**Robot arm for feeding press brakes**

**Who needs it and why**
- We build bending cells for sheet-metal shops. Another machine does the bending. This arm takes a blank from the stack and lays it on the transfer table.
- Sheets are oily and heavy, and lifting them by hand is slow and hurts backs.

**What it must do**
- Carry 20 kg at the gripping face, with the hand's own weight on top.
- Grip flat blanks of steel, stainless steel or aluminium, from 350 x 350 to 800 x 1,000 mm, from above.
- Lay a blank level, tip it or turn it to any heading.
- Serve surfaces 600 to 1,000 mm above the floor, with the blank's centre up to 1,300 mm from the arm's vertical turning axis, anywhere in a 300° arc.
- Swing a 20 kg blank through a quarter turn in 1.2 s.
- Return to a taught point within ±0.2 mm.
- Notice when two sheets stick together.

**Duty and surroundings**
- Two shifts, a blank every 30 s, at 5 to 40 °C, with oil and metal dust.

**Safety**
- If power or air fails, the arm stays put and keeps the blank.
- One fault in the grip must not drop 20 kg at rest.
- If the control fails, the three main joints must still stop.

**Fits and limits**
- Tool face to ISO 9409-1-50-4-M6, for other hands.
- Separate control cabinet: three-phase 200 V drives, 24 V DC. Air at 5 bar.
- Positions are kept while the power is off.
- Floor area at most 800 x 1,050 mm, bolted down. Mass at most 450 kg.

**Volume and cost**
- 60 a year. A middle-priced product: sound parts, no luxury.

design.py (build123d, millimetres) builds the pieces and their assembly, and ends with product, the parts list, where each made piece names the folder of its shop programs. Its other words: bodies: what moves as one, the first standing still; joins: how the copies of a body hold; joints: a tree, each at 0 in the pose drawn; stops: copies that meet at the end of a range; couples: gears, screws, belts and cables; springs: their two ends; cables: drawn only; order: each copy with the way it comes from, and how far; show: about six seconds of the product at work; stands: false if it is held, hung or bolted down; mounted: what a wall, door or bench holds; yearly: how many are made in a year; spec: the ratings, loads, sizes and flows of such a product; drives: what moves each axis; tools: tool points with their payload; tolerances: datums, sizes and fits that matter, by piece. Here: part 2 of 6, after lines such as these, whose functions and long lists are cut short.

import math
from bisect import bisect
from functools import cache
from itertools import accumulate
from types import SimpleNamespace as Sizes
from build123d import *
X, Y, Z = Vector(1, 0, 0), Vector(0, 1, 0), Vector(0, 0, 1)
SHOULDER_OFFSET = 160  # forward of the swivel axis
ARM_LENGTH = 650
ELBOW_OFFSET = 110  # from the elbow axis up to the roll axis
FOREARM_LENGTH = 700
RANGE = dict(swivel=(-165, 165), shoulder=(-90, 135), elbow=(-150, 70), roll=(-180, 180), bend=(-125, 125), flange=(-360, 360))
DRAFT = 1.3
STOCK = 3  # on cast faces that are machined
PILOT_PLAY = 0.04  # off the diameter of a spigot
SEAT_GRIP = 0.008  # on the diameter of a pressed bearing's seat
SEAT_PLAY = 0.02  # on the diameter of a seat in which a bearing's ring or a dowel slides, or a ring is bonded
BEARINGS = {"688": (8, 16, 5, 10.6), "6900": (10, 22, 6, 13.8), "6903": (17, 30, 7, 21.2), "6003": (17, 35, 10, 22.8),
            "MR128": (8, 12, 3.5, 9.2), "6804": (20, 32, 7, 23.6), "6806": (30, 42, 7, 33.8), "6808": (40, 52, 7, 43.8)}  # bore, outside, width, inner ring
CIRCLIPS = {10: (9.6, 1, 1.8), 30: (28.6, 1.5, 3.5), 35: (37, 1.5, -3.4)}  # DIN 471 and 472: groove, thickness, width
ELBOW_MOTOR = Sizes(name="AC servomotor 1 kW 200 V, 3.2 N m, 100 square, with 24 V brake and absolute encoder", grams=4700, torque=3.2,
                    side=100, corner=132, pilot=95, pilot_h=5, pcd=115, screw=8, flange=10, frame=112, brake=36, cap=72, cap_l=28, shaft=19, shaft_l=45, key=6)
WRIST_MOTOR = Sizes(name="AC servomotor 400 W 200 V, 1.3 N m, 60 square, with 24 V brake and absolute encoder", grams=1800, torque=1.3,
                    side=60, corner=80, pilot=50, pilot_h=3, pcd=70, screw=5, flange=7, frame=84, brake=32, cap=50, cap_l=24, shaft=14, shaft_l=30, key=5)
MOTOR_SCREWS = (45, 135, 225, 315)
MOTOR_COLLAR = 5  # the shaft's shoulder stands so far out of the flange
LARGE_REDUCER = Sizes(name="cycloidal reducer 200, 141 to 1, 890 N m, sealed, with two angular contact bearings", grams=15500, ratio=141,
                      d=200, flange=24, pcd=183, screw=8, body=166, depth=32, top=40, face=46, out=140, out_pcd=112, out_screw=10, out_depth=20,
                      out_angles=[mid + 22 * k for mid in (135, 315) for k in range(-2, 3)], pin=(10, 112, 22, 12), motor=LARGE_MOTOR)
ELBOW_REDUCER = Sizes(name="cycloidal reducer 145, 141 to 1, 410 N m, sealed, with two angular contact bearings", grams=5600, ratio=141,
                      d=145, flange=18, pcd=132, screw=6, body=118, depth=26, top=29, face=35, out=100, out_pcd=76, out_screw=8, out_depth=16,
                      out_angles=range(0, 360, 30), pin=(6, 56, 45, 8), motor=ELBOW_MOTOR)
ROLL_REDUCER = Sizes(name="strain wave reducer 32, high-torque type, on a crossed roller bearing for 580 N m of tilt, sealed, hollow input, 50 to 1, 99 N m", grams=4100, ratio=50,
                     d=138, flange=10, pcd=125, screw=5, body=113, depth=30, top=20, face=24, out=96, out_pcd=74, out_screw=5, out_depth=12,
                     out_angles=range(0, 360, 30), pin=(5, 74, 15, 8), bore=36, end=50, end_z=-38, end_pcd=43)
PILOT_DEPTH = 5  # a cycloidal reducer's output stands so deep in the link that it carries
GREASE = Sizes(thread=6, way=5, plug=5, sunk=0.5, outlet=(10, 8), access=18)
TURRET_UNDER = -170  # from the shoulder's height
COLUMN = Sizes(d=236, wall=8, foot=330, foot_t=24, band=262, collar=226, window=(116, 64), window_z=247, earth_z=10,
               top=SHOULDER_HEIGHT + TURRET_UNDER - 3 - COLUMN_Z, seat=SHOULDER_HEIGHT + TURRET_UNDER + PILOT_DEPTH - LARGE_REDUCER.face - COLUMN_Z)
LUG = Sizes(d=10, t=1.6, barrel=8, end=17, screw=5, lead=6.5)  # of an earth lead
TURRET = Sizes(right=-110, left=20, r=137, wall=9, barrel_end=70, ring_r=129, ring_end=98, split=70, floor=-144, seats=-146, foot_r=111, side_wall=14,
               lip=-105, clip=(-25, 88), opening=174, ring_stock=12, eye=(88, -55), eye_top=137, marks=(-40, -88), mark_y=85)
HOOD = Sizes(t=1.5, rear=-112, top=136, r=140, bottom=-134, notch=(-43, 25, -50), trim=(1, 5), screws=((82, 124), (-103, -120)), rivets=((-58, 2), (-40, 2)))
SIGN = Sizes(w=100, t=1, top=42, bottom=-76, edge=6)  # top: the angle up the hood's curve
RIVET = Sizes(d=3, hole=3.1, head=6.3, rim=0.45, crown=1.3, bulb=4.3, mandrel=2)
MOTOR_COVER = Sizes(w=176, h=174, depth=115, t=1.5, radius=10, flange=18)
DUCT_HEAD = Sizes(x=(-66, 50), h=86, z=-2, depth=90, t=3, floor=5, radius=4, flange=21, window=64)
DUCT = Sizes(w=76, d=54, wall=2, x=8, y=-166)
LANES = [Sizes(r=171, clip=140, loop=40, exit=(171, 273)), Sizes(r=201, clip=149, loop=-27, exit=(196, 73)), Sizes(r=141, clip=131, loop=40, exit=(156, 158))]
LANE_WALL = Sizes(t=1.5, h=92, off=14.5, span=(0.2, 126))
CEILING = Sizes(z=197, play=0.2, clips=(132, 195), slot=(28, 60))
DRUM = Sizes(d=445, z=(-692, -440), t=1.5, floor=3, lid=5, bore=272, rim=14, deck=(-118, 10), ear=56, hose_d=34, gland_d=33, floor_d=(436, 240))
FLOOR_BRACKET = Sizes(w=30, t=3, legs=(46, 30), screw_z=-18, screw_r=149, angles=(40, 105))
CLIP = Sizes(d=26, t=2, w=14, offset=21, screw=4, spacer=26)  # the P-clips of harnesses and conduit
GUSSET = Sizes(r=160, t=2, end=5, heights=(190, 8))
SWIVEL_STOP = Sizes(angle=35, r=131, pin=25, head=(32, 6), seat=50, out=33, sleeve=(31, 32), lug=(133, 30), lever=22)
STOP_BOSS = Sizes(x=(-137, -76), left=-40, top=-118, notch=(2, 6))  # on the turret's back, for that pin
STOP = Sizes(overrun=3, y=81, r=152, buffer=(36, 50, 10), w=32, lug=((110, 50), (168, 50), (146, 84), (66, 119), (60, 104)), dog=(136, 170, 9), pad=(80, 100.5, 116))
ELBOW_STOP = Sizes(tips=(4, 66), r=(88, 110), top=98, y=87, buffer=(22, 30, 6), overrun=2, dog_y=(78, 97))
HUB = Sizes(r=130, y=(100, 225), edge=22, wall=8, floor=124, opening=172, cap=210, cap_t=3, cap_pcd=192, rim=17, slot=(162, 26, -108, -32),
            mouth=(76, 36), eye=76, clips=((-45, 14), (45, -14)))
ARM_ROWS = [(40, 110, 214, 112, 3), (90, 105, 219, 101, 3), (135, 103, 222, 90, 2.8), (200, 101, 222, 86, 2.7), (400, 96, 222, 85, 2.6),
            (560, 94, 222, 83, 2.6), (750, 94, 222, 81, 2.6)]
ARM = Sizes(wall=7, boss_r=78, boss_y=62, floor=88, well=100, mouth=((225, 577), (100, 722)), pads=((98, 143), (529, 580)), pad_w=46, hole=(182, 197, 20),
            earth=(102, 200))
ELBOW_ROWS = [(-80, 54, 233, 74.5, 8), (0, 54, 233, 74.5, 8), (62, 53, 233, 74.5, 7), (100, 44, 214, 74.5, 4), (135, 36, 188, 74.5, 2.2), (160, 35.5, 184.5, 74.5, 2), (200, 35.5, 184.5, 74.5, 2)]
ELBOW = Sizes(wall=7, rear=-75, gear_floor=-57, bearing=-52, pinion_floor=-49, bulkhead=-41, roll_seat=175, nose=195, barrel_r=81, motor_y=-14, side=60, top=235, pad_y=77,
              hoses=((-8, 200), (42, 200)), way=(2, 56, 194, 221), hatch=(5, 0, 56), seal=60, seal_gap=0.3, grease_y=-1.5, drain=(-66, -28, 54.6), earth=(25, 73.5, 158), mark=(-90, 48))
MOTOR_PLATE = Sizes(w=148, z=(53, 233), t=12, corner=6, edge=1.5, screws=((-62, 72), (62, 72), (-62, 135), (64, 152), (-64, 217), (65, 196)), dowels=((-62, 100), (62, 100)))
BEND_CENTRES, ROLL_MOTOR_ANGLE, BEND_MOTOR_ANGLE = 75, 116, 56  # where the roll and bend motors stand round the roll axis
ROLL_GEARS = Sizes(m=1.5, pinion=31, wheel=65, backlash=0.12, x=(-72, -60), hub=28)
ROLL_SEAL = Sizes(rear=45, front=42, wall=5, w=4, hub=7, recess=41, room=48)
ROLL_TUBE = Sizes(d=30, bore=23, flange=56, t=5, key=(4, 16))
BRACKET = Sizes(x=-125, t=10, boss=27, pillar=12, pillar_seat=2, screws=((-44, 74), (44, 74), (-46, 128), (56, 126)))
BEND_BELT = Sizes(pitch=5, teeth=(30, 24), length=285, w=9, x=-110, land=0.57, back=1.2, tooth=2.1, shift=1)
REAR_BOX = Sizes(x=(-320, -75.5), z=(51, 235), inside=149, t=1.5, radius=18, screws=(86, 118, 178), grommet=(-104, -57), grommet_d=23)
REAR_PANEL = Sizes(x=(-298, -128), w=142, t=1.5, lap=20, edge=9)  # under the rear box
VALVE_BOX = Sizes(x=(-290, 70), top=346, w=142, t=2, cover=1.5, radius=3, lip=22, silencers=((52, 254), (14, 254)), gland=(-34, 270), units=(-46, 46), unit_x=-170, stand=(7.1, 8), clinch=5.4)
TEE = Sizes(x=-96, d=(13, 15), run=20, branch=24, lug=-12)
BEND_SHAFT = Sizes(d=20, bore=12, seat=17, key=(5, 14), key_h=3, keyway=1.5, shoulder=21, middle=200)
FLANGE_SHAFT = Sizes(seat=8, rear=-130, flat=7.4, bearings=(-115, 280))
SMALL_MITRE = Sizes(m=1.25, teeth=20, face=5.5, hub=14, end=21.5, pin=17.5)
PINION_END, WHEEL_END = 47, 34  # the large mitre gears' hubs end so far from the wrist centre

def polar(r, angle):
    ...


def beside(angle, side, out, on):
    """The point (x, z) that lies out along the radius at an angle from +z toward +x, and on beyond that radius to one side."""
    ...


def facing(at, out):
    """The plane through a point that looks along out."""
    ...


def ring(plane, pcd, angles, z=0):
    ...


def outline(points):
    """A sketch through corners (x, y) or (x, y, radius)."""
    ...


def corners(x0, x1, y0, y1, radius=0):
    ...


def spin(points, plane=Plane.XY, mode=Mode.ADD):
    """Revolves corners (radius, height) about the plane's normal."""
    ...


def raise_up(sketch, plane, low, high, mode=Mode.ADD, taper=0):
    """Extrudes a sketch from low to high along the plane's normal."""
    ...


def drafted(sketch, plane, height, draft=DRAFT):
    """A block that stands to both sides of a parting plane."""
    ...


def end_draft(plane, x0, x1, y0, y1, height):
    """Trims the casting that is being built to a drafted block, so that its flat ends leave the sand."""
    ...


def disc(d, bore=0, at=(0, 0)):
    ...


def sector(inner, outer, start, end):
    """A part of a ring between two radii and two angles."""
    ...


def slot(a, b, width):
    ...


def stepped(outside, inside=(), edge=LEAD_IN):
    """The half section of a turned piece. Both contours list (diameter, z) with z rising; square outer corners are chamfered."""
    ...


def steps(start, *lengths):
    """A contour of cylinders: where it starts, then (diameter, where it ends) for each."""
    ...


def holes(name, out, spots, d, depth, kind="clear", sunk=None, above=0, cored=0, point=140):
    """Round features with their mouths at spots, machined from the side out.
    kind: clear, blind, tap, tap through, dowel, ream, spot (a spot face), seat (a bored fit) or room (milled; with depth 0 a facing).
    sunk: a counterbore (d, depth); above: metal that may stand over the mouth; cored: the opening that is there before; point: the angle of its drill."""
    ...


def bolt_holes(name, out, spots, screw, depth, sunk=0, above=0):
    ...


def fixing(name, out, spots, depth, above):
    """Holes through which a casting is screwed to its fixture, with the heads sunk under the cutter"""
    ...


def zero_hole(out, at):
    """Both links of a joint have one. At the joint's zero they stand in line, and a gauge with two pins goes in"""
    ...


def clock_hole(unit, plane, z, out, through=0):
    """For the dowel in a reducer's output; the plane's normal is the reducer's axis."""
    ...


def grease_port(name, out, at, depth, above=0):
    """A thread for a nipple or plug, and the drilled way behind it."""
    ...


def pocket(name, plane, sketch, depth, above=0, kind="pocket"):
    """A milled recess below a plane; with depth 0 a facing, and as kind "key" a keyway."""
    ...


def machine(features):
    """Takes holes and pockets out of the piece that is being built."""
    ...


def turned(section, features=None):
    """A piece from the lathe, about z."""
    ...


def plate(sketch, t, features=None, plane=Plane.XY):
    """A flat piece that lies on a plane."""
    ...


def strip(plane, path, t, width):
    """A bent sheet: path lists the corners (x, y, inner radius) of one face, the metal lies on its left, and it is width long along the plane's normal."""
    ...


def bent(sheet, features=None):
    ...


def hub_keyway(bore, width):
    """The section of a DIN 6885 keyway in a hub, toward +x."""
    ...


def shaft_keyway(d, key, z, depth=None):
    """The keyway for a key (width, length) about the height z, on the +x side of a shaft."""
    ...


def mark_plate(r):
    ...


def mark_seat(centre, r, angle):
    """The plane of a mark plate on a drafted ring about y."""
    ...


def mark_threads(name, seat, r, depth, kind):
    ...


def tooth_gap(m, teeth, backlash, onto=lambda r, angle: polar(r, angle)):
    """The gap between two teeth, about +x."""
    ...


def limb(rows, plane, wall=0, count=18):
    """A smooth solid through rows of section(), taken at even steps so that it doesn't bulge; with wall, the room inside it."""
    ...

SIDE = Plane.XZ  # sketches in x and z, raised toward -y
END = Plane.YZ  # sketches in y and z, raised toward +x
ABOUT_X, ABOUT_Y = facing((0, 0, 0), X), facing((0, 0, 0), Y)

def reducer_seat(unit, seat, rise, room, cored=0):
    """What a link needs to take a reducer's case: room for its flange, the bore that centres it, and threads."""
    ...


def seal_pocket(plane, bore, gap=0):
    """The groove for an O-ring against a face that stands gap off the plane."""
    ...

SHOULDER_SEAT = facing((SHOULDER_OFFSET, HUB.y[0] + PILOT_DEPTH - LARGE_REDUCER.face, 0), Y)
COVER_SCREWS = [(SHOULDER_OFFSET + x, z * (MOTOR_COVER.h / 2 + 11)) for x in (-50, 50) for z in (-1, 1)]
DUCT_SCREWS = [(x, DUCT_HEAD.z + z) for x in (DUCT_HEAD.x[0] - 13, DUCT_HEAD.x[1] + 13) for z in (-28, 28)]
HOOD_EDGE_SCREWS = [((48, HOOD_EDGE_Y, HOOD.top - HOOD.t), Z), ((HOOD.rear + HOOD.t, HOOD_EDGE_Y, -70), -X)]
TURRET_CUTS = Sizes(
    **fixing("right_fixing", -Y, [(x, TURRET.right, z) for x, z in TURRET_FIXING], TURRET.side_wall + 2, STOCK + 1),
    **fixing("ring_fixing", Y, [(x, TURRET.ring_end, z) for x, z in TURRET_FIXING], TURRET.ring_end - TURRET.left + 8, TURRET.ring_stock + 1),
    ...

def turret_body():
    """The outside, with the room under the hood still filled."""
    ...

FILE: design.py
def stop_boss():
    side = outline(corners(*STOP_BOSS.x, TURRET_UNDER - 5.8, STOP_BOSS.top, 5))
    with BuildPart() as boss:
        for end in (TURRET.right - STOCK, STOP_BOSS.left):
            raise_up(side, SIDE, -TURRET.right, -end, taper=DRAFT)
    return boss.part


def turret_foot():
    """The round part of the floor, left of the hood."""
    with BuildPart() as foot:
        raise_up(outline(corners(-120, 120, TURRET_UNDER - 2.8, TURRET.floor)), SIDE, -TURRET.left, -120, taper=DRAFT)
        raise_up(disc(2 * TURRET.foot_r - 4), Plane.XY, TURRET_UNDER - 10, 0, Mode.INTERSECT)
    return foot.part


@cache
def turret_core(past=14):
    r, throat, flange, seat = TURRET.r - TURRET.wall - 2, LARGE_REDUCER.body / 2 - STOCK, LARGE_REDUCER.d / 2 - 1.5, SHOULDER_SEAT.origin.Y
    inner, opening = TURRET.right + 11, TURRET.opening / 2
    with BuildPart() as core:
        spin([(0, TURRET.right - past), (opening, TURRET.right - past), (opening, inner), (r + 1, inner, 8), (r - 2, TURRET.left + 2, 8), (throat, TURRET.left + 2),
              (throat, seat + STOCK), (flange, seat + STOCK), (flange, TURRET.ring_end + past), (0, TURRET.ring_end + past)], facing((SHOULDER_OFFSET, 0, 0), Y))
        lip = HOOD.rear + 20
        raise_up(outline([(HOOD.rear - past, TURRET.lip), (lip, TURRET.lip, 3), (lip, TURRET.floor, 5), (TURRET.split, TURRET.floor, 5), (TURRET.split, TURRET.r + past),
                          (HOOD.rear - past, TURRET.r + past)]), SIDE, -TURRET.right - TURRET.side_wall, -TURRET.left)
        wedge = [(TURRET.split - 10, TURRET.floor), (118, TURRET.floor - 3, 10), (SHOULDER_OFFSET + 5, 4 - r), (SHOULDER_OFFSET, -60), (TURRET.split - 10, -60)]
        raise_up(outline(wedge), SIDE, -TURRET.right - TURRET.side_wall, 14 - TURRET.left)  # keeps the wall under the barrel even
        raise_up(outline(corners(HOOD.rear - past, lip + 3, STOP_BOSS.top - 7, TURRET.lip + 1)), SIDE, -TURRET.right - TURRET.side_wall, -STOP_BOSS.left)  # no lip stands on the boss
        add(stop_boss(), mode=Mode.SUBTRACT)
    return core.part


def make_turret():
    with BuildPart() as turret:
        add(turret_body())
        add(turret_core(), mode=Mode.SUBTRACT)
        machine(TURRET_CUTS)
    return turret.part


def make_shoulder_mark_plate():
    return mark_plate(TURRET.ring_r)


# It slips in from above, and its sleeve keeps it there
SWIVEL_DOG_SECTION = stepped(steps(-SWIVEL_STOP.seat - SWIVEL_STOP.head[1], (SWIVEL_STOP.head[0], -SWIVEL_STOP.seat), (SWIVEL_STOP.pin - PILOT_PLAY, SWIVEL_STOP.out)), edge=1)


def make_swivel_stop_dog():
    return turned(SWIVEL_DOG_SECTION)


# ---------------------------------------------------------------- the turret's sheet: hood, motor cover, duct and cable drum
HOOD_STRIP = strip(SIDE.offset(-TURRET.left), [(TURRET.split - 0.5, HOOD.top), (HOOD.rear, HOOD.top, HOOD.r), (HOOD.rear, HOOD.bottom)], HOOD.t, TURRET.left - TURRET.right)
HOOD_R = HOOD.r + HOOD.t
HOOD_CENTRE = Vector(HOOD.rear + HOOD_R, (TURRET.left + TURRET.right) / 2, HOOD.top - HOOD_R)
SIGN_ROWS = [(HOOD_CENTRE + Vector(-x, 0, z) * HOOD_R, Vector(-x, 0, z)) for x, z in (polar(1, a) for a in (SIGN.top - 2, 5))] + [(Vector(HOOD.rear, HOOD_CENTRE.Y, SIGN.bottom + SIGN.edge), -X)]


def sign_holes(lift, depth):
    return {f"rivets_{k}": holes("rivet holes", out, [at + out * lift + Y * side * (SIGN.w / 2 - SIGN.edge) for side in (-1, 1)], RIVET.hole, depth + 0.1) for k, (at, out) in enumerate(SIGN_ROWS)}


HOOD_STRIP_SCREWS = {f"screw_{k}": bolt_holes("screw hole", out, [Vector(at) + out * HOOD.t], 5, HOOD.t) for k, (at, out) in enumerate(HOOD_EDGE_SCREWS)}
BOSS_NOTCH = outline(corners(TURRET.right - 5, STOP_BOSS.left + STOP_BOSS.notch[0], HOOD.bottom - 5, STOP_BOSS.top + STOP_BOSS.notch[1], 3))
HOOD_STRIP_CUTS = Sizes(**HOOD_STRIP_SCREWS, notch=pocket("notch for the stop's boss", END.offset(HOOD.rear + HOOD.t), BOSS_NOTCH, HOOD.t), **sign_holes(0, HOOD.t))
SIGN_R = HOOD_R + SIGN.t
SIGN_START = tuple(c + d for c, d in zip((HOOD_CENTRE.X, HOOD_CENTRE.Z), beside(SIGN.top - 90, 1, SIGN_R, SIGN.t * 2)))
SIGN_STRIP = strip(SIDE.offset(-HOOD_CENTRE.Y - SIGN.w / 2), [SIGN_START, (HOOD.rear - SIGN.t, HOOD_CENTRE.Z + SIGN_R * math.tan(math.radians(SIGN.top / 2)), HOOD_R), (HOOD.rear - SIGN.t, SIGN.bottom)], SIGN.t, SIGN.w)
SIGN_CUTS = Sizes(**sign_holes(SIGN.t, SIGN.t))
HOOD_SIDE_PLANE = SIDE.offset(-TURRET.left - HOOD.t)
HOOD_SIDE_CUTS = Sizes(screws=bolt_holes("screw holes", -Z, [(*p, 0) for p in HOOD.screws], 5, HOOD.t), rivets=holes("rivet holes", -Z, [(*p, 0) for p in HOOD.rivets], RIVET.hole, HOOD.t))


def make_hood_strip():
    return bent(HOOD_STRIP, HOOD_STRIP_CUTS)


def make_sign_plate():
    """The warning sign on the hood's back."""
    return bent(SIGN_STRIP, SIGN_CUTS)


def hood_notch(grow=0):
    back, front, high = HOOD.notch
    return outline([(back - grow, HOOD.bottom), (back - grow, high + grow, 6 + grow), (front - 6 + grow, high + grow, 6 + grow), (front - 6 + grow, HOOD.bottom)])


def make_hood_side():
    with BuildSketch() as side:
        add(outline([(HOOD.rear, HOOD.bottom), (100, HOOD.bottom), (100, HOOD.top), (HOOD.rear, HOOD.top, HOOD_R)]))
        add([hood_notch(), disc(2 * TURRET.r - 3, at=(SHOULDER_OFFSET, 0))], mode=Mode.SUBTRACT)
    return plate(side.sketch, HOOD.t, HOOD_SIDE_CUTS)


def make_edge_trim():
    """A rubber channel over the edge of the hood's notch."""
    wall, leg = HOOD.trim
    with BuildPart() as trim:
        raise_up(hood_notch(leg) - hood_notch(-wall), Plane.XY, -wall, HOOD.t + wall)
        raise_up(hood_notch(leg + 1) - hood_notch(), Plane.XY, 0, HOOD.t, Mode.SUBTRACT)
    return trim.part


def hat(width, size):
    """The path of a hat section that stands on y = 0 and rises toward +y."""
    a, t = width / 2, size.t
    return [(a + size.flange, t), (a, t, t), (a, size.depth, size.radius), (-a, size.depth, size.radius), (-a, t, t), (-a - size.flange, t)]


def hat_cheek(width, size):
    a, r = width / 2, size.radius + size.t
    return outline([(a, 0), (a, size.depth, r), (-a, size.depth, r), (-a, 0)])


COVER_PLANE = Plane((SHOULDER_OFFSET + MOTOR_COVER.w / 2 - MOTOR_COVER.t, TURRET.right, 0), x_dir=-Z, z_dir=-X)
COVER_STRIP = strip(COVER_PLANE, hat(MOTOR_COVER.h, MOTOR_COVER), MOTOR_COVER.t, MOTOR_COVER.w - 2 * MOTOR_COVER.t)
COVER_CUTS = Sizes(screws=bolt_holes("screw holes", -Y, [(x, TURRET.right - MOTOR_COVER.t, z) for x, z in COVER_SCREWS], 5, MOTOR_COVER.t))
HEAD_WIDTH, HEAD_X = DUCT_HEAD.x[1] - DUCT_HEAD.x[0], sum(DUCT_HEAD.x) / 2
HEAD_PLANE = Plane((HEAD_X, TURRET.right, DUCT_HEAD.z - DUCT_HEAD.h / 2 + DUCT_HEAD.t), x_dir=-X, z_dir=Z)
HEAD_STRIP = strip(HEAD_PLANE, hat(HEAD_WIDTH, DUCT_HEAD), DUCT_HEAD.t, DUCT_HEAD.h - 2 * DUCT_HEAD.t)
HEAD_CUTS = Sizes(screws=bolt_holes("screw holes", -Y, [(x, TURRET.right - DUCT_HEAD.t, z) for x, z in DUCT_SCREWS], 6, DUCT_HEAD.t))
DUCT_LENGTH = HEAD_PLANE.origin.Z - DUCT_HEAD.floor - DRUM.z[1]
GUSSET_START = -math.degrees(math.acos((DUCT.x + DUCT.w / 2) / GUSSET.r))


def make_motor_cover():
    return bent(COVER_STRIP, COVER_CUTS)


def make_motor_cover_cheek():
    return plate(hat_cheek(MOTOR_COVER.h, MOTOR_COVER), MOTOR_COVER.t)


def make_duct_head():
    return bent(HEAD_STRIP, HEAD_CUTS)


def make_duct_head_lid():
    return plate(hat_cheek(HEAD_WIDTH, DUCT_HEAD), DUCT_HEAD.t)


def duct_section(x=0, y=0, inset=0):
    return outline(corners(x - DUCT.w / 2 + inset, x + DUCT.w / 2 - inset, y - DUCT.d / 2 + inset, y + DUCT.d / 2 - inset, max(2 * DUCT.wall - inset, 2)))


def make_duct_head_floor():
    with BuildPart() as floor:
        raise_up(hat_cheek(HEAD_WIDTH, DUCT_HEAD), Plane.XY, 0, DUCT_HEAD.floor)
        raise_up(duct_section(HEAD_X - DUCT.x, TURRET.right - DUCT.y, DUCT.wall), Plane.XY, 0, DUCT_HEAD.floor, Mode.SUBTRACT)
    return floor.part


def make_duct():
    with BuildPart() as duct:
        raise_up(duct_section(), Plane.XY, 0, DUCT_LENGTH)
        raise_up(duct_section(inset=DUCT.wall), Plane.XY, 0, DUCT_LENGTH, Mode.SUBTRACT)
    return duct.part


DRUM_HEIGHT = DRUM.z[1] - DRUM.z[0] - DRUM.lid
DRUM_EXITS = [polar(*lane.exit) for lane in LANES]
DRUM_LID_CUTS = Sizes(grommet=holes("grommet hole", Z, [(*DRUM_EXITS[0], DRUM.lid)], DRUM.hose_d, DRUM.lid),
                      glands=holes("gland holes", Z, [(*p, DRUM.lid) for p in DRUM_EXITS[1:]], DRUM.gland_d, DRUM.lid))
CLIP_SIDES = [1 if lane.r + CLIP.offset < DRUM.floor_d[0] / 2 - 10 else -1 for lane in LANES]  # the clip's screw lies outside its lane, if there is room
DRUM_FLOOR_CUTS = Sizes(screws=holes("bracket threads", Z, ring(Plane.XY, 2 * FLOOR_BRACKET.screw_r, FLOOR_BRACKET.angles, DRUM.floor), 5, DRUM.floor, "tap through"),
                        clips=holes("clip threads", Z, [(*polar(lane.r + side * CLIP.offset, lane.clip), DRUM.floor) for lane, side in zip(LANES, CLIP_SIDES)], CLIP.screw, DRUM.floor, "tap through"))
CEILING_CUTS = Sizes(clips=holes("clip threads", -Z, ring(Plane.XY, 2 * (LANES[0].r + CLIP.offset), CEILING.clips), CLIP.screw, DRUM.floor, "tap through"))
WALL_RADII = sorted(lane.r + LANE_WALL.off for lane in LANES)
FLOOR_ANGLE = strip(SIDE.offset(-FLOOR_BRACKET.w / 2), [(FLOOR_BRACKET.legs[0], 0), (0, 0, FLOOR_BRACKET.t), (0, -FLOOR_BRACKET.legs[1])], FLOOR_BRACKET.t, FLOOR_BRACKET.w)
FLOOR_BRACKET_CUTS = Sizes(screw=bolt_holes("screw hole", X, [(FLOOR_BRACKET.t, 0, FLOOR_BRACKET.screw_z)], 6, FLOOR_BRACKET.t),
                           floor=bolt_holes("floor screw hole", -Z, [(FLOOR_BRACKET.screw_r - COLUMN.d / 2, 0, -FLOOR_BRACKET.t)], 5, FLOOR_BRACKET.t))


def make_drum_shell():
    return plate(disc(DRUM.d, DRUM.d - 2 * DRUM.t), DRUM_HEIGHT)


def make_drum_floor():
    """One half of the floor. It stands still on the column and is screwed on from below, so the harnesses' lower runs rub on nothing"""
    outer, inner = DRUM.floor_d
    return plate(sector(inner / 2, outer / 2, 0.2, 179.8), DRUM.floor, DRUM_FLOOR_CUTS)


def make_drum_ceiling():
    """It turns with the drum, and has a slot where each harness rises"""
    width, length = CEILING.slot
    with BuildSketch() as ceiling:
        add(disc(DRUM.d - 2 * DRUM.t - CEILING.play, DRUM.bore))
        for lane, at in zip(LANES, DRUM_EXITS):
            end = lane.exit[1]
            add([sector(lane.r - width / 2, lane.r + width / 2, end - math.degrees(length / lane.r), end), disc(width + 1, at=at)], mode=Mode.SUBTRACT)
    return plate(ceiling.sketch, DRUM.floor, CEILING_CUTS)


def lane_wall(r):
    return plate(sector(r, r + LANE_WALL.t, *LANE_WALL.span), LANE_WALL.h)


def make_inner_lane_wall():
    return lane_wall(WALL_RADII[0])


def make_middle_lane_wall():
    return lane_wall(WALL_RADII[1])


def make_outer_lane_wall():
    """On the floor only: above it, the drum's shell guides the outer lane"""
    return lane_wall(WALL_RADII[2])


def make_floor_bracket():
    return bent(FLOOR_ANGLE, FLOOR_BRACKET_CUTS)


def make_drum_lid():
    """The shell hangs from the duct by this rim. It has a deck under the duct and two ears for glands."""
    rim = DRUM.d / 2 - DRUM.rim
    with BuildSketch() as lid:
        add([disc(DRUM.d, 2 * rim), sector(DRUM.bore / 2, rim + 1, *DRUM.deck)])
        for r, angle in (lane.exit for lane in LANES[1:]):
            add(Rot(0, 0, angle) * outline([(r - 22, -DRUM.ear / 2, 16), (rim + 4, -DRUM.ear / 2), (rim + 4, DRUM.ear / 2), (r - 22, DRUM.ear / 2, 16)]))
    return plate(lid.sketch, DRUM.lid, DRUM_LID_CUTS)


def make_drum_gusset():
    """A rolled triangle that braces the duct on the drum's lid."""
    count, (high, low) = 8, GUSSET.heights
    with BuildPart() as gusset:
        loft([Plane.XZ.rotated((0, 0, GUSSET_START + (GUSSET.end - GUSSET_START) * k / count))
              * outline(corners(GUSSET.r, GUSSET.r + GUSSET.t, 0, high + (low - high) * k / count)) for k in range(count + 1)])
    return gusset.part


# ================================================================ lower arm: A356, parted at x = 0
ARM_PLANE = Plane((0, 0, 0), x_dir=Z, z_dir=-X)
ELBOW_AXIS = facing((0, 0, ARM_LENGTH), Y)
MOUTH = Plane((0, *ARM.mouth[0]), x_dir=X, z_dir=(0, ARM.mouth[1][1] - ARM.mouth[0][1], ARM.mouth[0][0] - ARM.mouth[1][0]))
CAP_FLOOR = HUB.y[1] - HUB.cap_t
ARM_CUTS = Sizes(
    **fixing("hub_fixing", -Y, ring(ABOUT_Y, LARGE_REDUCER.out_pcd, (45, 225), HUB.y[0] + PILOT_DEPTH), 24, 11),
    floor_fixing=holes("room for the fixture's screws", Y, ring(ABOUT_Y, LARGE_REDUCER.out_pcd, (45, 225), HUB.floor), 16, 5, "blind", above=STOCK + 1),
    **fixing("boss_fixing", -Y, ring(ELBOW_AXIS, 38, (0, 90, 180, 270), ARM.boss_y + PILOT_DEPTH), 26, 11),
    hub_face=holes("hub, inner face", -Y, [(0, HUB.y[0], 0)], 2 * HUB.r + 6, 0, "room", above=10),
    hub_pilot=holes("shoulder pilot H7", -Y, [(0, HUB.y[0], 0)], LARGE_REDUCER.out, PILOT_DEPTH, "seat"),
    hub_screws=bolt_holes("shoulder screw holes", -Y, ring(ABOUT_Y, LARGE_REDUCER.out_pcd, LARGE_REDUCER.out_angles, HUB.y[0] + PILOT_DEPTH), LARGE_REDUCER.out_screw, 23),
    hub_clock=clock_hole(LARGE_REDUCER, ABOUT_Y, HUB.y[0] + PILOT_DEPTH, -Y),
    boss_face=holes("elbow boss, face", -Y, [(0, ARM.boss_y, ARM_LENGTH)], 2 * ARM.boss_r + 6, 0, "room", above=8),
    boss_pilot=holes("elbow pilot H7", -Y, [(0, ARM.boss_y, ARM_LENGTH)], ELBOW_REDUCER.out, PILOT_DEPTH, "seat"),
    boss_screws=bolt_holes("elbow screw holes", -Y, ring(ELBOW_AXIS, ELBOW_REDUCER.out_pcd, ELBOW_REDUCER.out_angles, ARM.boss_y + PILOT_DEPTH), ELBOW_REDUCER.out_screw, 25),
    boss_clock=clock_hole(ELBOW_REDUCER, ELBOW_AXIS, ARM.boss_y + PILOT_DEPTH, -Y),
    grease=holes("way to the elbow's grease outlet", -Y, [(0, ARM.boss_y + PILOT_DEPTH, ARM_LENGTH)], GREASE.access, ARM.floor + STOCK - ARM.boss_y - PILOT_DEPTH + 1),
    outer=pocket("hub, outer face and datum pad", facing((0, HUB.y[1], 0), Y), outline(corners(-140, 140, -165, 140, 41)), 0, above=10),
    pad=holes("datum pad", Y, [(0, HUB.y[1], sum(ARM.pads[1]) / 2)], 90, 0, "room", above=5),
    cap=holes("cap recess", Y, [(0, HUB.y[1], 0)], HUB.cap + 1, HUB.cap_t, "room", cored=HUB.opening),
    cap_screws=holes("cap threads", Y, ring(ABOUT_Y, HUB.cap_pcd, range(0, 360, 90), CAP_FLOOR), 5, 9, "tap"),
    hub_floor=holes("seat of the shoulder screws", Y, [(0, HUB.floor, 0)], LARGE_REDUCER.out_pcd + 24, 0, "room", above=STOCK + 1),
    well=holes("seats of the elbow screws", Y, ring(ELBOW_AXIS, ELBOW_REDUCER.out_pcd, ELBOW_REDUCER.out_angles, ARM.floor), 17, 0, "spot", above=STOCK + 1),
    clips=holes("clip threads", Y, [(x, HUB.floor, z) for x, z in HUB.clips], CLIP.screw, 10, "tap"),
    shoulder_zero=zero_hole(X, (HUB.r, HUB.y[0] + 7, 0)), elbow_zero=zero_hole(X, (ARM.boss_r, ARM.boss_y + 10, ARM_LENGTH)),
    earth_seat=holes("seat of the earth lug", -Y, [(0, *ARM.earth)], 16, 0, "spot", above=2),
    earth=holes("earth thread", -Y, [(0, *ARM.earth)], LUG.screw, ARM.wall, "tap through"),
    hole=holes("cable hole", -X, [(-90, *ARM.hole[:2])], ARM.hole[2], 30))


def arm_boss():
    with BuildPart() as boss:
        raise_up(disc(2 * ARM.boss_r), ELBOW_AXIS, ARM.boss_y - 9, 150)
        end_draft(END, ARM.boss_y - 5, 160, ARM_LENGTH - 100, ARM_LENGTH + 100, ARM.boss_r + 1)
    return boss.part


def elbow_dog():
    """The sector on the boss that meets the elbow's buffers; its angles count from +z toward +x."""
    first = ELBOW_STOP.tips[1] + RANGE["elbow"][1] + ELBOW_STOP.overrun
    last = 360 + ELBOW_STOP.tips[0] + RANGE["elbow"][0] - ELBOW_STOP.overrun
    with BuildPart() as dog:
        raise_up(sector(ARM.boss_r - 8, ELBOW_STOP.r[1], first - 90, last - 90), ELBOW_AXIS, *ELBOW_STOP.dog_y)
        end_draft(END, *ELBOW_STOP.dog_y, ARM_LENGTH - 150, ARM_LENGTH, ELBOW_STOP.r[1])
    return dog.part


def shoulder_dog():
    """The lug that meets the shoulder's buffers. Its flanks are radial, and a pad spreads its root."""
    (low, high, half), (width, face, back) = STOP.dog, STOP.pad
    with BuildPart() as dog:
        add(drafted(outline(corners(STOP.y - STOP.w / 2, back, low, high)), END, width / 2))
        raise_up(outline([(0, 0), *(polar(2 * high, 90 + side * half) for side in (-1, 1))]), SIDE, 0, -2 * back, Mode.INTERSECT)
        add(drafted(outline([(face, HUB.r - 12), (back, HUB.r - 12), (back, high + 26), (face, high + 8)]), END, width / 2))
    return dog.part


@cache
def arm_body():
    (inner, outer), r = HUB.y, HUB.r
    with BuildPart() as body:
        spin([(0, inner - 9), (r, inner - 9), (r, outer + 4, HUB.edge + 2), (0, outer + 4)], ABOUT_Y)
        end_draft(END, inner - 5, outer + 3.9, -200, 200, r + 1)
        add(limb(ARM_ROWS, ARM_PLANE, count=24))
        add(arm_boss())
        add([elbow_dog(), shoulder_dog()])
        for low, high in ARM.pads:
            raise_up(outline(corners(-ARM.pad_w / 2 - 1, ARM.pad_w / 2 + 1, low - 1, high + 1, 4)), SIDE, 9 - outer, -outer - 2, taper=8)
    return body.part


def arm_slot(grow=0):
    """The inspection slot in the back of the hub."""
    y, w, low, high = HUB.slot
    return outline(corners(y - w / 2 - grow, y + w / 2 + grow, low - grow, high + grow, 10))


@cache
def arm_core(past=12):
    (inner, outer), r, floor = HUB.y, HUB.r - HUB.wall, HUB.floor + STOCK
    with BuildPart() as core:
        spin([(0, inner - past), (HUB.eye / 2, inner - past), (HUB.eye / 2, floor), (72, floor), (88, inner + 12, 10), (r, inner + 12, 8), (r, outer - HUB.rim, 12), (HUB.opening / 2, outer - HUB.rim),
              (HUB.opening / 2, outer + past), (0, outer + past)], ABOUT_Y)
        add(limb([(85, 118, 210, 96, 3), (135, 107, 219, 90, 2.8), *ARM_ROWS[3:-1], (ARM_ROWS[-1][0] + 5, *ARM_ROWS[-1][1:])], ARM_PLANE, ARM.wall, count=24))
        spin([(0, ARM.floor + STOCK), (ARM.well / 2 + 2, ARM.floor + STOCK, 3), (ARM.well / 2 + 8, 135), (0, 135)], ELBOW_AXIS)
        mouth = slot(*[(way * (HUB.mouth[0] - HUB.mouth[1]) / 2, HUB.slot[0]) for way in (-1, 1)], HUB.mouth[1])
        raise_up(mouth, Plane.XY, -HUB.r - past, 20 - HUB.r)  # the harnesses' way in
        raise_up(arm_slot(), END, -HUB.r - past, 80 - HUB.r)
        width, face, back = STOP.pad
        raise_up(outline(corners(-width / 2 - 10, width / 2 + 10, HUB.r - 30, STOP.dog[1] + 26, 20)), SIDE, -face, -back, Mode.SUBTRACT)  # a thick wall behind the shoulder's dog
    return core.part


def make_lower_arm():
    with BuildPart() as arm:
        add(arm_body())
        split(bisect_by=MOUTH, keep=Keep.BOTTOM)
        add(arm_core(), mode=Mode.SUBTRACT)
        machine(ARM_CUTS)
    return arm.part


CAP_CUTS = Sizes(screws=bolt_holes("screw holes", Z, ring(Plane.XY, HUB.cap_pcd, range(0, 360, 90), HUB.cap_t), 5, HUB.cap_t))


def make_shoulder_cap():
    return plate(disc(HUB.cap), HUB.cap_t, CAP_CUTS)


# ================================================================ elbow housing: A356, parted at y = 0
ELBOW_PLANE = Plane((0, 0, 0), x_dir=X, z_dir=-Y)
ELBOW_SEAT = facing((0, ARM.boss_y + PILOT_DEPTH - ELBOW_REDUCER.face, 0), Y)
ELBOW_MOTOR_SEAT = facing((0, ELBOW.motor_y, 0), Y)
ROLL_SEAT = facing((ELBOW.roll_seat, 0, ELBOW_OFFSET), X)
ROLL_CENTRE = (0, ELBOW_OFFSET)
ROLL_CENTRES = ROLL_GEARS.m * (ROLL_GEARS.pinion + ROLL_GEARS.wheel) / 2
ROLL_MOTOR_AT, BEND_MOTOR_AT = [(y, ELBOW_OFFSET + z) for y, z in (polar(ROLL_CENTRES, ROLL_MOTOR_ANGLE), polar(BEND_CENTRES, BEND_MOTOR_ANGLE))]
ELBOW_SEALS = [ELBOW_SEAT.offset(-ELBOW_REDUCER.depth - ELBOW.seal_gap), facing((0, ELBOW.motor_y + ELBOW_MOTOR.pilot_h + ELBOW.seal_gap, 0), -Y)]
CABLE_WAY = outline(corners(*ELBOW.way[:2], -ELBOW.way[3], -ELBOW.way[2], 8))  # a motor's plug passes it beside the seven other leads
PLATE_REAR = ELBOW.rear - MOTOR_PLATE.t
WHEEL_REAR, WHEEL_NOSE = ROLL_GEARS.x[0] - ROLL_SEAL.hub, ELBOW.bearing + BEARINGS["6808"][2]
ELBOW_MARK_R = round(ELBOW.barrel_r - ELBOW.mark[1] * math.tan(math.radians(DRAFT)), 1)
ELBOW_MARK = mark_seat((0, ELBOW.mark[1], 0), ELBOW_MARK_R, ELBOW.mark[0])
TRAY_SCREWS = [(x, y) for x in (-56, 44) for y in (-42, 42)]


def buffer_thread(side):
    """In one flank of the housing's stop lug."""
    tip = ELBOW_STOP.tips[side > 0]
    (x, z), (u, w) = beside(tip, -side, sum(ELBOW_STOP.r) / 2, ELBOW_STOP.buffer[1]), beside(tip, side, 0, 1)
    return holes("buffer thread", (u, math.tan(math.radians(DRAFT)), w), [(x, ELBOW_STOP.y, z)], ELBOW_STOP.buffer[2], 10, "tap", above=0.5)


ELBOW_CUTS = Sizes(
    rear=pocket("rear face", facing((ELBOW.rear, 0, 0), -X), outline(corners(-100, 100, -258, -28, 41)), 0, above=9),
    wheel_room=holes("room for the wheel", -X, [(ELBOW.rear, *ROLL_CENTRE)], ROLL_GEARS.m * (ROLL_GEARS.wheel + 2) + 2.5, ELBOW.gear_floor - ELBOW.rear, "room", cored=30),
    pinion_room=holes("room for the pinion", -X, [(ELBOW.rear, *ROLL_MOTOR_AT)], ROLL_GEARS.m * (ROLL_GEARS.pinion + 2) + 5, ELBOW.pinion_floor - ELBOW.rear, "room"),
    bearing=holes("seat of bearing and seal K7", -X, [(ELBOW.gear_floor, *ROLL_CENTRE)], BEARINGS["6808"][1] - SEAT_GRIP, WHEEL_NOSE - ELBOW.gear_floor, "seat", cored=30),
    passage=holes("passage", -X, [(WHEEL_NOSE, *ROLL_CENTRE)], 48, 6, "room", cored=30),
    way=pocket("cable way", facing((ELBOW.rear, 0, 0), -X), CABLE_WAY, ELBOW.bulkhead - ELBOW.rear + 2),
    plate=holes("motor plate threads", -X, [(ELBOW.rear, *p) for p in MOTOR_PLATE.screws], 6, 15, "tap"),
    dowels=holes("dowel holes", -X, [(ELBOW.rear, *p) for p in MOTOR_PLATE.dowels], 6, 10, "dowel"),
    nose=holes("nose", X, [(ELBOW.nose, *ROLL_CENTRE)], 156, 0, "room", above=10, cored=80),
    **{"roll_" + k: v for k, v in reducer_seat(ROLL_REDUCER, ROLL_SEAT, ELBOW.nose - ELBOW.roll_seat, ROLL_REDUCER.depth + 4).items()},
    side=holes("room for the lower arm", Y, [(0, ELBOW.side, 0)], 2 * ELBOW.barrel_r + 2, 0, "room", above=18, cored=100),
    **reducer_seat(ELBOW_REDUCER, ELBOW_SEAT, ELBOW.side - ELBOW_SEAT.origin.Y, ELBOW_REDUCER.depth + ELBOW.seal_gap, 50),
    reducer_seal=seal_pocket(ELBOW_SEALS[0], ELBOW.seal, ELBOW.seal_gap),
    hose_pad=pocket("hose pad", facing((0, ELBOW.pad_y, 0), Y), outline(corners(-50, 85, -240, -160, 21)), 0, above=4),

    hoses=holes("hose gland threads", Y, [(x, ELBOW.pad_y, z) for x, z in ELBOW.hoses], 32, 22, "tap through"),
    earth_seat=holes("seat of the earth lug", Y, [ELBOW.earth], 16, 0, "spot", above=2),
    earth=holes("earth thread", Y, [ELBOW.earth], LUG.screw, ELBOW.wall, "tap through"),
    motor_face=pocket("motor face", facing((0, ELBOW.motor_y, 0), -Y), outline(corners(-92, 92, -92, 42, 10.5)), 0, above=STOCK + 1),
    motor_room=pocket("motor face, upper edge", facing((0, ELBOW.motor_y, 0), -Y), outline(corners(-69, 69, 15, 51.5, 10.5)), 0, above=STOCK + 1),
    motor_pilot=holes("motor pilot H7", -Y, [(0, ELBOW.motor_y, 0)], ELBOW_MOTOR.pilot, ELBOW_MOTOR.pilot_h + ELBOW.seal_gap, "seat", cored=50),
    motor_seal=seal_pocket(ELBOW_SEALS[1], ELBOW.seal, ELBOW.seal_gap),
    motor=holes("motor threads", -Y, ring(ELBOW_MOTOR_SEAT, ELBOW_MOTOR.pcd, MOTOR_SCREWS), ELBOW_MOTOR.screw, 13, "tap"),
    top=pocket("top", Plane.XY.offset(ELBOW.top), outline(corners(-100, 90, -80, 80, 41)), 0, above=5),
    hatch=holes("way to the valve box", Z, [(*ELBOW.hatch[:2], ELBOW.top)], ELBOW.hatch[2], 14, "room"),
    tray=holes("valve box threads", Z, [(*p, ELBOW.top) for p in TRAY_SCREWS[:2]], 5, 10, "tap"),
    tray_front=holes("valve box threads", Z, [(*p, ELBOW.top) for p in TRAY_SCREWS[2:]], 5, 14, "tap through"),
    grease=holes("grease hole", -Y, [(-63, -ELBOW_ROWS[0][3], ROLL_MOTOR_AT[1])], GREASE.thread, 18, "tap through", above=1),
    drain=holes("grease outlet of the roll gears", -Z, [ELBOW.drain], GREASE.thread, 16, "tap through", above=1),
    **grease_port("inlet", -Z, (0, ELBOW.grease_y, -ELBOW.barrel_r), ELBOW.barrel_r - 24, 0.5), **mark_threads("mark", ELBOW_MARK, ELBOW_MARK_R, 7, "tap through"),
    buffer_0=buffer_thread(-1), buffer_1=buffer_thread(1),
    elbow_zero=zero_hole(X, (ELBOW.barrel_r - 0.5, 22, 0)), roll_zero=zero_hole(Z, (ELBOW.roll_seat - 8, 0, ELBOW_ROWS[-1][2])))


@cache
def elbow_body():
    r, shrink, (rear, *_), (nose, *_) = ELBOW.barrel_r, math.tan(math.radians(DRAFT)), ELBOW_ROWS[0], ELBOW_ROWS[-1]
    with BuildPart() as body:
        add(limb(ELBOW_ROWS, ELBOW_PLANE))
        end_draft(SIDE, rear + 0.2, nose - 0.2, 0, 2 * ELBOW.top, 100)
        spin([(0, ELBOW.motor_y - STOCK), (r - 17 * shrink, ELBOW.motor_y - STOCK), (r, 0), (r - 63 * shrink, ELBOW.side + STOCK), (0, ELBOW.side + STOCK)], ABOUT_Y)
        raise_up(outline(corners(-38, 72, 172, 228, 22)), SIDE, -50, -ELBOW.pad_y - 2, taper=4)
        add(drafted(outline(corners(ELBOW.rear + 6, 60, 222, ELBOW.top + 3.5)), SIDE, 54))
        lug = outline([beside(tip, side, out, ELBOW_STOP.buffer[1]) for tip, side in zip(ELBOW_STOP.tips, (1, -1)) for out in ELBOW_STOP.r[::side]])
        raise_up(lug, SIDE, -ELBOW_STOP.y, -ELBOW_STOP.top, taper=DRAFT)
        raise_up(lug, SIDE, -ELBOW_STOP.y, -50, taper=-DRAFT)
    return body.part


@cache
def elbow_core(past=12):
    rows = [(ELBOW.bulkhead, *ELBOW_ROWS[0][1:]), *ELBOW_ROWS[1:3], (98, 48, 210, 72, 4), (125, 46, 182, 68, 2.4), (146, 56, 164, 54, 2)]
    throat, flange, seat = ROLL_REDUCER.body / 2 - STOCK, ROLL_REDUCER.d / 2 - 1.5, ELBOW_SEAT.origin.Y
    with BuildPart() as core:
        add(limb(rows, ELBOW_PLANE, ELBOW.wall, count=14))
        spin([(0, -22), (64, -22), (80, 0, 8), (82, 48, 8), (90, 54), (90, 90), (0, 90)], ABOUT_Y, Mode.SUBTRACT)  # the elbow's barrel stays closed
        spin([(0, ELBOW.rear - past), (15, ELBOW.rear - past), (15, 130), (throat, 130), (throat, ELBOW.roll_seat + STOCK), (flange, ELBOW.roll_seat + STOCK),
              (flange, ELBOW.nose + past), (0, ELBOW.nose + past)], facing((0, *ROLL_CENTRE), X))
    return core.part


@cache
def elbow_barrel_core(past=12):
    throat, flange, seat = ELBOW_REDUCER.body / 2 - STOCK, ELBOW_REDUCER.d / 2 - 1.5, ELBOW_SEAT.origin.Y
    floor = seat - ELBOW_REDUCER.depth - ELBOW.seal_gap + STOCK
    with BuildPart() as core:
        spin([(0, ELBOW.motor_y - past), (25, ELBOW.motor_y - past), (25, floor), (throat, floor), (throat, seat + STOCK), (flange, seat + STOCK),
              (flange, ELBOW.pad_y + past), (0, ELBOW.pad_y + past)], ABOUT_Y)
    return core.part


def make_elbow_housing():
    with BuildPart() as housing:
        add(elbow_body())
        add([elbow_core(), elbow_barrel_core()], mode=Mode.SUBTRACT)
        machine(ELBOW_CUTS)
    return housing.part


def make_elbow_mark_plate():
    return mark_plate(ELBOW_MARK_R)


# ---------------------------------------------------------------- the wrist motors' drive train, behind the elbow
def motor_seat(name, x, centre, t, threads):
    """Pilot bore and four threads for a wrist motor, in a face that looks back."""
    seat = facing((x, *centre), X)
    return {name: holes(f"{name} motor pilot H7", -X, [seat.origin], WRIST_MOTOR.pilot, t, "seat"),
            name + "_screws": holes(f"{name} motor threads", -X, ring(seat, WRIST_MOTOR.pcd, MOTOR_SCREWS), WRIST_MOTOR.screw, *threads)}


REAR_SEAT = BEARINGS["6903"][2] + 0.5  # this bearing floats: 30 degrees warmer, the forearm outgrows its steel shafts by 0.27
MOTOR_PLATE_OUTLINE = outline(corners(-MOTOR_PLATE.w / 2, MOTOR_PLATE.w / 2, *MOTOR_PLATE.z, MOTOR_PLATE.corner))
MOTOR_PLATE_CUTS = Sizes(
    **motor_seat("roll", PLATE_REAR, ROLL_MOTOR_AT, MOTOR_PLATE.t, (MOTOR_PLATE.t, "tap through")),
    bearing=holes("bearing seat G7", -X, [(PLATE_REAR, *ROLL_CENTRE)], BEARINGS["6903"][1] + SEAT_PLAY, REAR_SEAT, "seat"),
    seal=holes("seal seat H8", X, [(ELBOW.rear, *ROLL_CENTRE)], ROLL_SEAL.rear + 2 * ROLL_SEAL.wall, ROLL_SEAL.w, "seat"),
    hub_room=holes("room for the wheel's hub", X, [(ELBOW.rear - ROLL_SEAL.w, *ROLL_CENTRE)], ROLL_SEAL.room, 1, "room"),
    way=pocket("cable way", facing((PLATE_REAR, 0, 0), -X), CABLE_WAY, MOTOR_PLATE.t),
    screws=bolt_holes("screw holes", -X, [(PLATE_REAR, *p) for p in MOTOR_PLATE.screws], 6, MOTOR_PLATE.t, sunk=6.5),
    dowels=holes("dowel holes", -X, [(PLATE_REAR, *p) for p in MOTOR_PLATE.dowels], 6 + SEAT_PLAY, MOTOR_PLATE.t, "ream"),
    pillars=holes("pillar threads", -X, [(PLATE_REAR, *p) for p in BRACKET.screws], 6, MOTOR_PLATE.t, "tap through"),
    pillar_seats=holes("pillar seats", -X, [(PLATE_REAR, *p) for p in BRACKET.screws], BRACKET.pillar + SEAT_PLAY, BRACKET.pillar_seat, "seat"),
    **{f"box_{side}": holes("rear box threads", Y * side, [(PLATE_REAR + MOTOR_PLATE.t / 2, side * MOTOR_PLATE.w / 2, z) for z in REAR_BOX.screws], 4, 8, "tap") for side in (-1, 1)})


def make_motor_plate():
    """Its chamfered edge leads the rear box on."""
    with BuildPart() as motor_plate:
        raise_up(MOTOR_PLATE_OUTLINE, END, PLATE_REAR, ELBOW.rear)
        chamfer(motor_plate.faces().sort_by(Axis.X)[0].edges(), MOTOR_PLATE.edge)
        machine(MOTOR_PLATE_CUTS)
    return motor_plate.part


BRACKET_REAR = BRACKET.x - BRACKET.t
FLANGE_MOTOR_X = BRACKET_REAR - BRACKET.boss
BRACKET_OUTLINE = outline([(-54, 64, 8), (54, 64, 8), (73, 124, 8), (73, 204, 5), (9, 204, 5), (9, 142, 8.5), (-54, 142, 8)])
BRACKET_BOSS = outline(corners(-31, 31, ELBOW_OFFSET - 31, ELBOW_OFFSET + 31, 5))
BEND_MOTOR_SEAT = facing((BRACKET_REAR, *BEND_MOTOR_AT), X)
BRACKET_CUTS = Sizes(
    **motor_seat("flange", FLANGE_MOTOR_X, ROLL_CENTRE, BRACKET.t + BRACKET.boss, (12, "tap")),
    bend=holes("room for the bend motor's pilot", -X, [BEND_MOTOR_SEAT.origin], WRIST_MOTOR.pilot + 2 * BEND_BELT.shift, BRACKET.t, "room"),  # it shifts to tension the belt
    bend_screws=holes("bend motor screw holes", -X, ring(BEND_MOTOR_SEAT, WRIST_MOTOR.pcd, MOTOR_SCREWS), WRIST_MOTOR.screw + 2 * BEND_BELT.shift, BRACKET.t),
    screws=bolt_holes("screw holes", -X, [(BRACKET_REAR, *p) for p in BRACKET.screws], 6, BRACKET.t),
    pillar_seats=holes("pillar seats", X, [(BRACKET.x, *p) for p in BRACKET.screws], BRACKET.pillar + SEAT_PLAY, BRACKET.pillar_seat, "seat"))  # they centre it on the roll axis


def make_motor_bracket():
    with BuildPart() as bracket:
        raise_up(BRACKET_OUTLINE, END, BRACKET_REAR, BRACKET.x)
        raise_up(BRACKET_BOSS, END, FLANGE_MOTOR_X, BRACKET_REAR)
        machine(BRACKET_CUTS)
    return bracket.part


def spur_gear(section, teeth, low, high, bore, key):
    with BuildPart() as gear:
        spin(section)
        with BuildSketch() as gaps:
            with PolarLocations(0, teeth, start_angle=180 / teeth):
                add(tooth_gap(ROLL_GEARS.m, teeth, ROLL_GEARS.backlash))
        raise_up(gaps.sketch, Plane.XY, low, high, Mode.SUBTRACT)
        raise_up(hub_keyway(bore, key), Plane.XY, min(z for _, z in section), max(z for _, z in section), Mode.SUBTRACT)
    return gear.part


# Gears and shafts on the roll axis: their z is the elbow's x
PINION_START, PINION_FLOOR = PLATE_REAR + MOTOR_COLLAR, PLATE_REAR + WRIST_MOTOR.shaft_l + 0.5
ROLL_PINION_SECTION = stepped(steps(PINION_START, (ROLL_GEARS.hub, ROLL_GEARS.x[0]), (ROLL_GEARS.m * (ROLL_GEARS.pinion + 2), ROLL_GEARS.x[1]), (ROLL_GEARS.hub, PINION_FLOOR)),
                              steps(PINION_START, (WRIST_MOTOR.shaft, PINION_FLOOR)))
ROLL_WHEEL_SECTION = stepped(steps(WHEEL_REAR, (ROLL_SEAL.rear, ROLL_GEARS.x[0]), (ROLL_GEARS.m * (ROLL_GEARS.wheel + 2), ROLL_GEARS.x[1]), (ROLL_SEAL.front, ELBOW.bearing),
                                   (BEARINGS["6808"][0] + SEAT_GRIP, WHEEL_NOSE)),
                             steps(WHEEL_REAR, (ROLL_SEAL.recess, ROLL_GEARS.x[0]), (ROLL_TUBE.d, WHEEL_NOSE)))


def make_roll_pinion():
    return spur_gear(ROLL_PINION_SECTION, ROLL_GEARS.pinion, *ROLL_GEARS.x, WRIST_MOTOR.shaft, WRIST_MOTOR.key)


def make_roll_wheel():
    """Its rear hub stands over the roll tube's circlip."""
    return spur_gear(ROLL_WHEEL_SECTION, ROLL_GEARS.wheel, *ROLL_GEARS.x, ROLL_TUBE.d, ROLL_TUBE.key[0])


def clip_groove(d, z, way):
    """The groove of a circlip whose working face lies at z and that stands on the side way of it."""
    groove, t, _ = CIRCLIPS[d]
    return Sizes(d=groove, z=tuple(sorted((z, z + way * (t + 0.1)))), inside=groove > d, open=d)


def grooved(section, groove, features=None):
    with BuildPart() as piece:
        spin(section)
        spin(corners(*sorted((groove.d / 2, groove.open / 2 + (-0.5 if groove.inside else 0.5))), *groove.z), mode=Mode.SUBTRACT)
        machine(features or Sizes())
    return piece.part


ROLL_INPUT_X = ELBOW.roll_seat + ROLL_REDUCER.end_z
ROLL_TUBE_REAR, ROLL_KEY_X = ELBOW.rear - 1, ROLL_GEARS.x[0] + 13
ROLL_TUBE_SECTION = stepped(steps(ROLL_TUBE_REAR, (ROLL_TUBE.d - 0.02, ROLL_INPUT_X - ROLL_TUBE.t), (ROLL_TUBE.flange, ROLL_INPUT_X + 3)),
                            steps(ROLL_TUBE_REAR, (ROLL_TUBE.bore, ROLL_INPUT_X), (ROLL_REDUCER.end + PILOT_PLAY, ROLL_INPUT_X + 3)))
ROLL_TUBE_GROOVE = clip_groove(ROLL_TUBE.d, ROLL_GEARS.x[0], -1)
ROLL_TUBE_CUTS = Sizes(screws=bolt_holes("screw holes", Z, ring(Plane.XY, ROLL_REDUCER.end_pcd, range(0, 360, 60), ROLL_INPUT_X), 3, ROLL_TUBE.t),
                       key=shaft_keyway(ROLL_TUBE.d, ROLL_TUBE.key, ROLL_KEY_X))


def make_roll_tube():
    """Joins the roll wheel to the reducer's wave generator."""
    return grooved(ROLL_TUBE_SECTION, ROLL_TUBE_GROOVE, ROLL_TUBE_CUTS)


FRONT_BEARING_X = FOREARM_LENGTH - PINION_END - BEARINGS["6003"][2]
BEND_SHAFT_ENDS, BEND_KEYS_X = (BEND_BELT.x - 6, FOREARM_LENGTH - 29), (PLATE_REAR - 10, FOREARM_LENGTH - 38)
BEND_SHAFT_STEPS = [(BEND_SHAFT.seat + SEAT_GRIP, PLATE_REAR + BEARINGS["6903"][2]), (BEND_SHAFT.d - SEAT_PLAY, FRONT_BEARING_X), (BEND_SHAFT.seat + SEAT_GRIP, BEND_SHAFT_ENDS[1])]
BEND_SHAFT_SECTION = stepped(steps(BEND_SHAFT_ENDS[0], *BEND_SHAFT_STEPS), steps(BEND_SHAFT_ENDS[0], (BEND_SHAFT.bore + SEAT_PLAY, BEND_SHAFT_ENDS[1])), 0.4)
BEND_SHAFT_CUTS = Sizes(**{f"key_{k}": shaft_keyway(BEND_SHAFT.seat, BEND_SHAFT.key, x, BEND_SHAFT.keyway) for k, x in enumerate(BEND_KEYS_X)})


def make_bend_shaft():
    """The outer of the two shafts through the forearm."""
    return turned(BEND_SHAFT_SECTION, BEND_SHAFT_CUTS)


PILOT_BEARING_X = FOREARM_LENGTH - SMALL_MITRE.end - BEARINGS["688"][2]
COUPLING_X, COUPLING_SCREW_X = BEND_SHAFT_ENDS[0] - 2, BRACKET.x + 3.5
FLANGE_SHAFT_STEPS = [(FLANGE_SHAFT.seat - SEAT_PLAY, PILOT_BEARING_X - 1), (FLANGE_SHAFT.seat + SEAT_GRIP, FOREARM_LENGTH - 9.5)]
FLANGE_SHAFT_SECTION = stepped(steps(FLANGE_SHAFT.rear, *FLANGE_SHAFT_STEPS), edge=0.4)
FLANGE_SHAFT_CUTS = Sizes(
    flat=pocket("flat for the set screw", facing((FLANGE_SHAFT.seat / 2, 0, COUPLING_SCREW_X), X), slot((-5, 0), (5, 0), 5), FLANGE_SHAFT.seat - FLANGE_SHAFT.flat, kind="key"),
    pin=holes("pin hole", X, [(FLANGE_SHAFT.seat / 2, 0, FOREARM_LENGTH - SMALL_MITRE.pin)], 3, FLANGE_SHAFT.seat + 0.1, "ream"))


def make_flange_shaft():
    """The inner of the two shafts through the forearm."""
    return turned(FLANGE_SHAFT_SECTION, FLANGE_SHAFT_CUTS)


# ---------------------------------------------------------------- rear box and valve box: sheet
def panel_corners(inset, radius=0):
    return corners(REAR_PANEL.x[0] + inset, REAR_PANEL.x[1] - inset, inset - REAR_PANEL.w / 2, REAR_PANEL.w / 2 - inset, radius)


REAR_BOX_Y, REAR_FLOOR = REAR_BOX.inside / 2, Plane.XY.offset(REAR_BOX.z[0] + REAR_BOX.t)
REAR_PATH = [(REAR_BOX.x[1], REAR_BOX.z[1]), (REAR_BOX.x[0], REAR_BOX.z[1], REAR_BOX.radius), (REAR_BOX.x[0], REAR_BOX.z[0], REAR_BOX.radius), (REAR_BOX.x[1], REAR_BOX.z[0])]
REAR_STRIP = strip(SIDE.offset(-REAR_BOX_Y), REAR_PATH, REAR_BOX.t, 2 * REAR_BOX_Y)
# The slot is open to the front: the box slides off and leaves the grommet on the elbow motor's leads
REAR_STRIP_CUTS = Sizes(grommet=pocket("grommet slot", REAR_FLOOR, slot(REAR_BOX.grommet, (REAR_BOX.x[1], REAR_BOX.grommet[1]), REAR_BOX.grommet_d), REAR_BOX.t),
                        opening=pocket("opening", REAR_FLOOR, outline(panel_corners(REAR_PANEL.lap, 8)), REAR_BOX.t),
                        nuts=holes("clinch nut holes", -Z, [(x, y, REAR_BOX.z[0]) for x, y, _ in panel_corners(REAR_PANEL.edge)], VALVE_BOX.clinch, REAR_BOX.t, "ream"))
REAR_PANEL_CUTS = Sizes(screws=bolt_holes("screw holes", -Z, panel_corners(REAR_PANEL.edge), 4, REAR_PANEL.t))
REAR_CHEEK_CUTS = Sizes(screws=bolt_holes("screw holes", Z, [(PLATE_REAR + MOTOR_PLATE.t / 2, z, REAR_BOX.t) for z in REAR_BOX.screws], 4, REAR_BOX.t))


def make_rear_box():
    return bent(REAR_STRIP, REAR_STRIP_CUTS)


def make_rear_panel():
    return plate(outline(panel_corners(0, 3)), REAR_PANEL.t, REAR_PANEL_CUTS)


def make_rear_box_cheek():
    return plate(outline([(x, z, r[0] + REAR_BOX.t if r else 0) for x, z, *r in REAR_PATH]), REAR_BOX.t, REAR_CHEEK_CUTS)


TRAY_TOP, TRAY_FLOOR, EJECTOR_Z = VALVE_BOX.top - VALVE_BOX.cover, ELBOW.top + VALVE_BOX.t, ELBOW.top + VALVE_BOX.stand[1]
TRAY = strip(SIDE.offset(-VALVE_BOX.w / 2 + 3), [(VALVE_BOX.x[0] + VALVE_BOX.lip, TRAY_TOP), *[(x, z, VALVE_BOX.radius) for x, z in (
    (VALVE_BOX.x[0], TRAY_TOP), (VALVE_BOX.x[0], ELBOW.top), (VALVE_BOX.x[1], ELBOW.top), (VALVE_BOX.x[1], TRAY_TOP))], (VALVE_BOX.x[1] - VALVE_BOX.lip, TRAY_TOP)], VALVE_BOX.t, VALVE_BOX.w - 6)
LID_SCREWS = [(x, y) for x in (VALVE_BOX.x[0] + 14, VALVE_BOX.x[1] - 14) for y in (-55, 55)]
EJECTOR_SCREWS = [(VALVE_BOX.unit_x + x, y) for y in VALVE_BOX.units for x in (-52, 52)] + [(TEE.x + TEE.lug, 0)]  # the last holds the ejectors' air tee
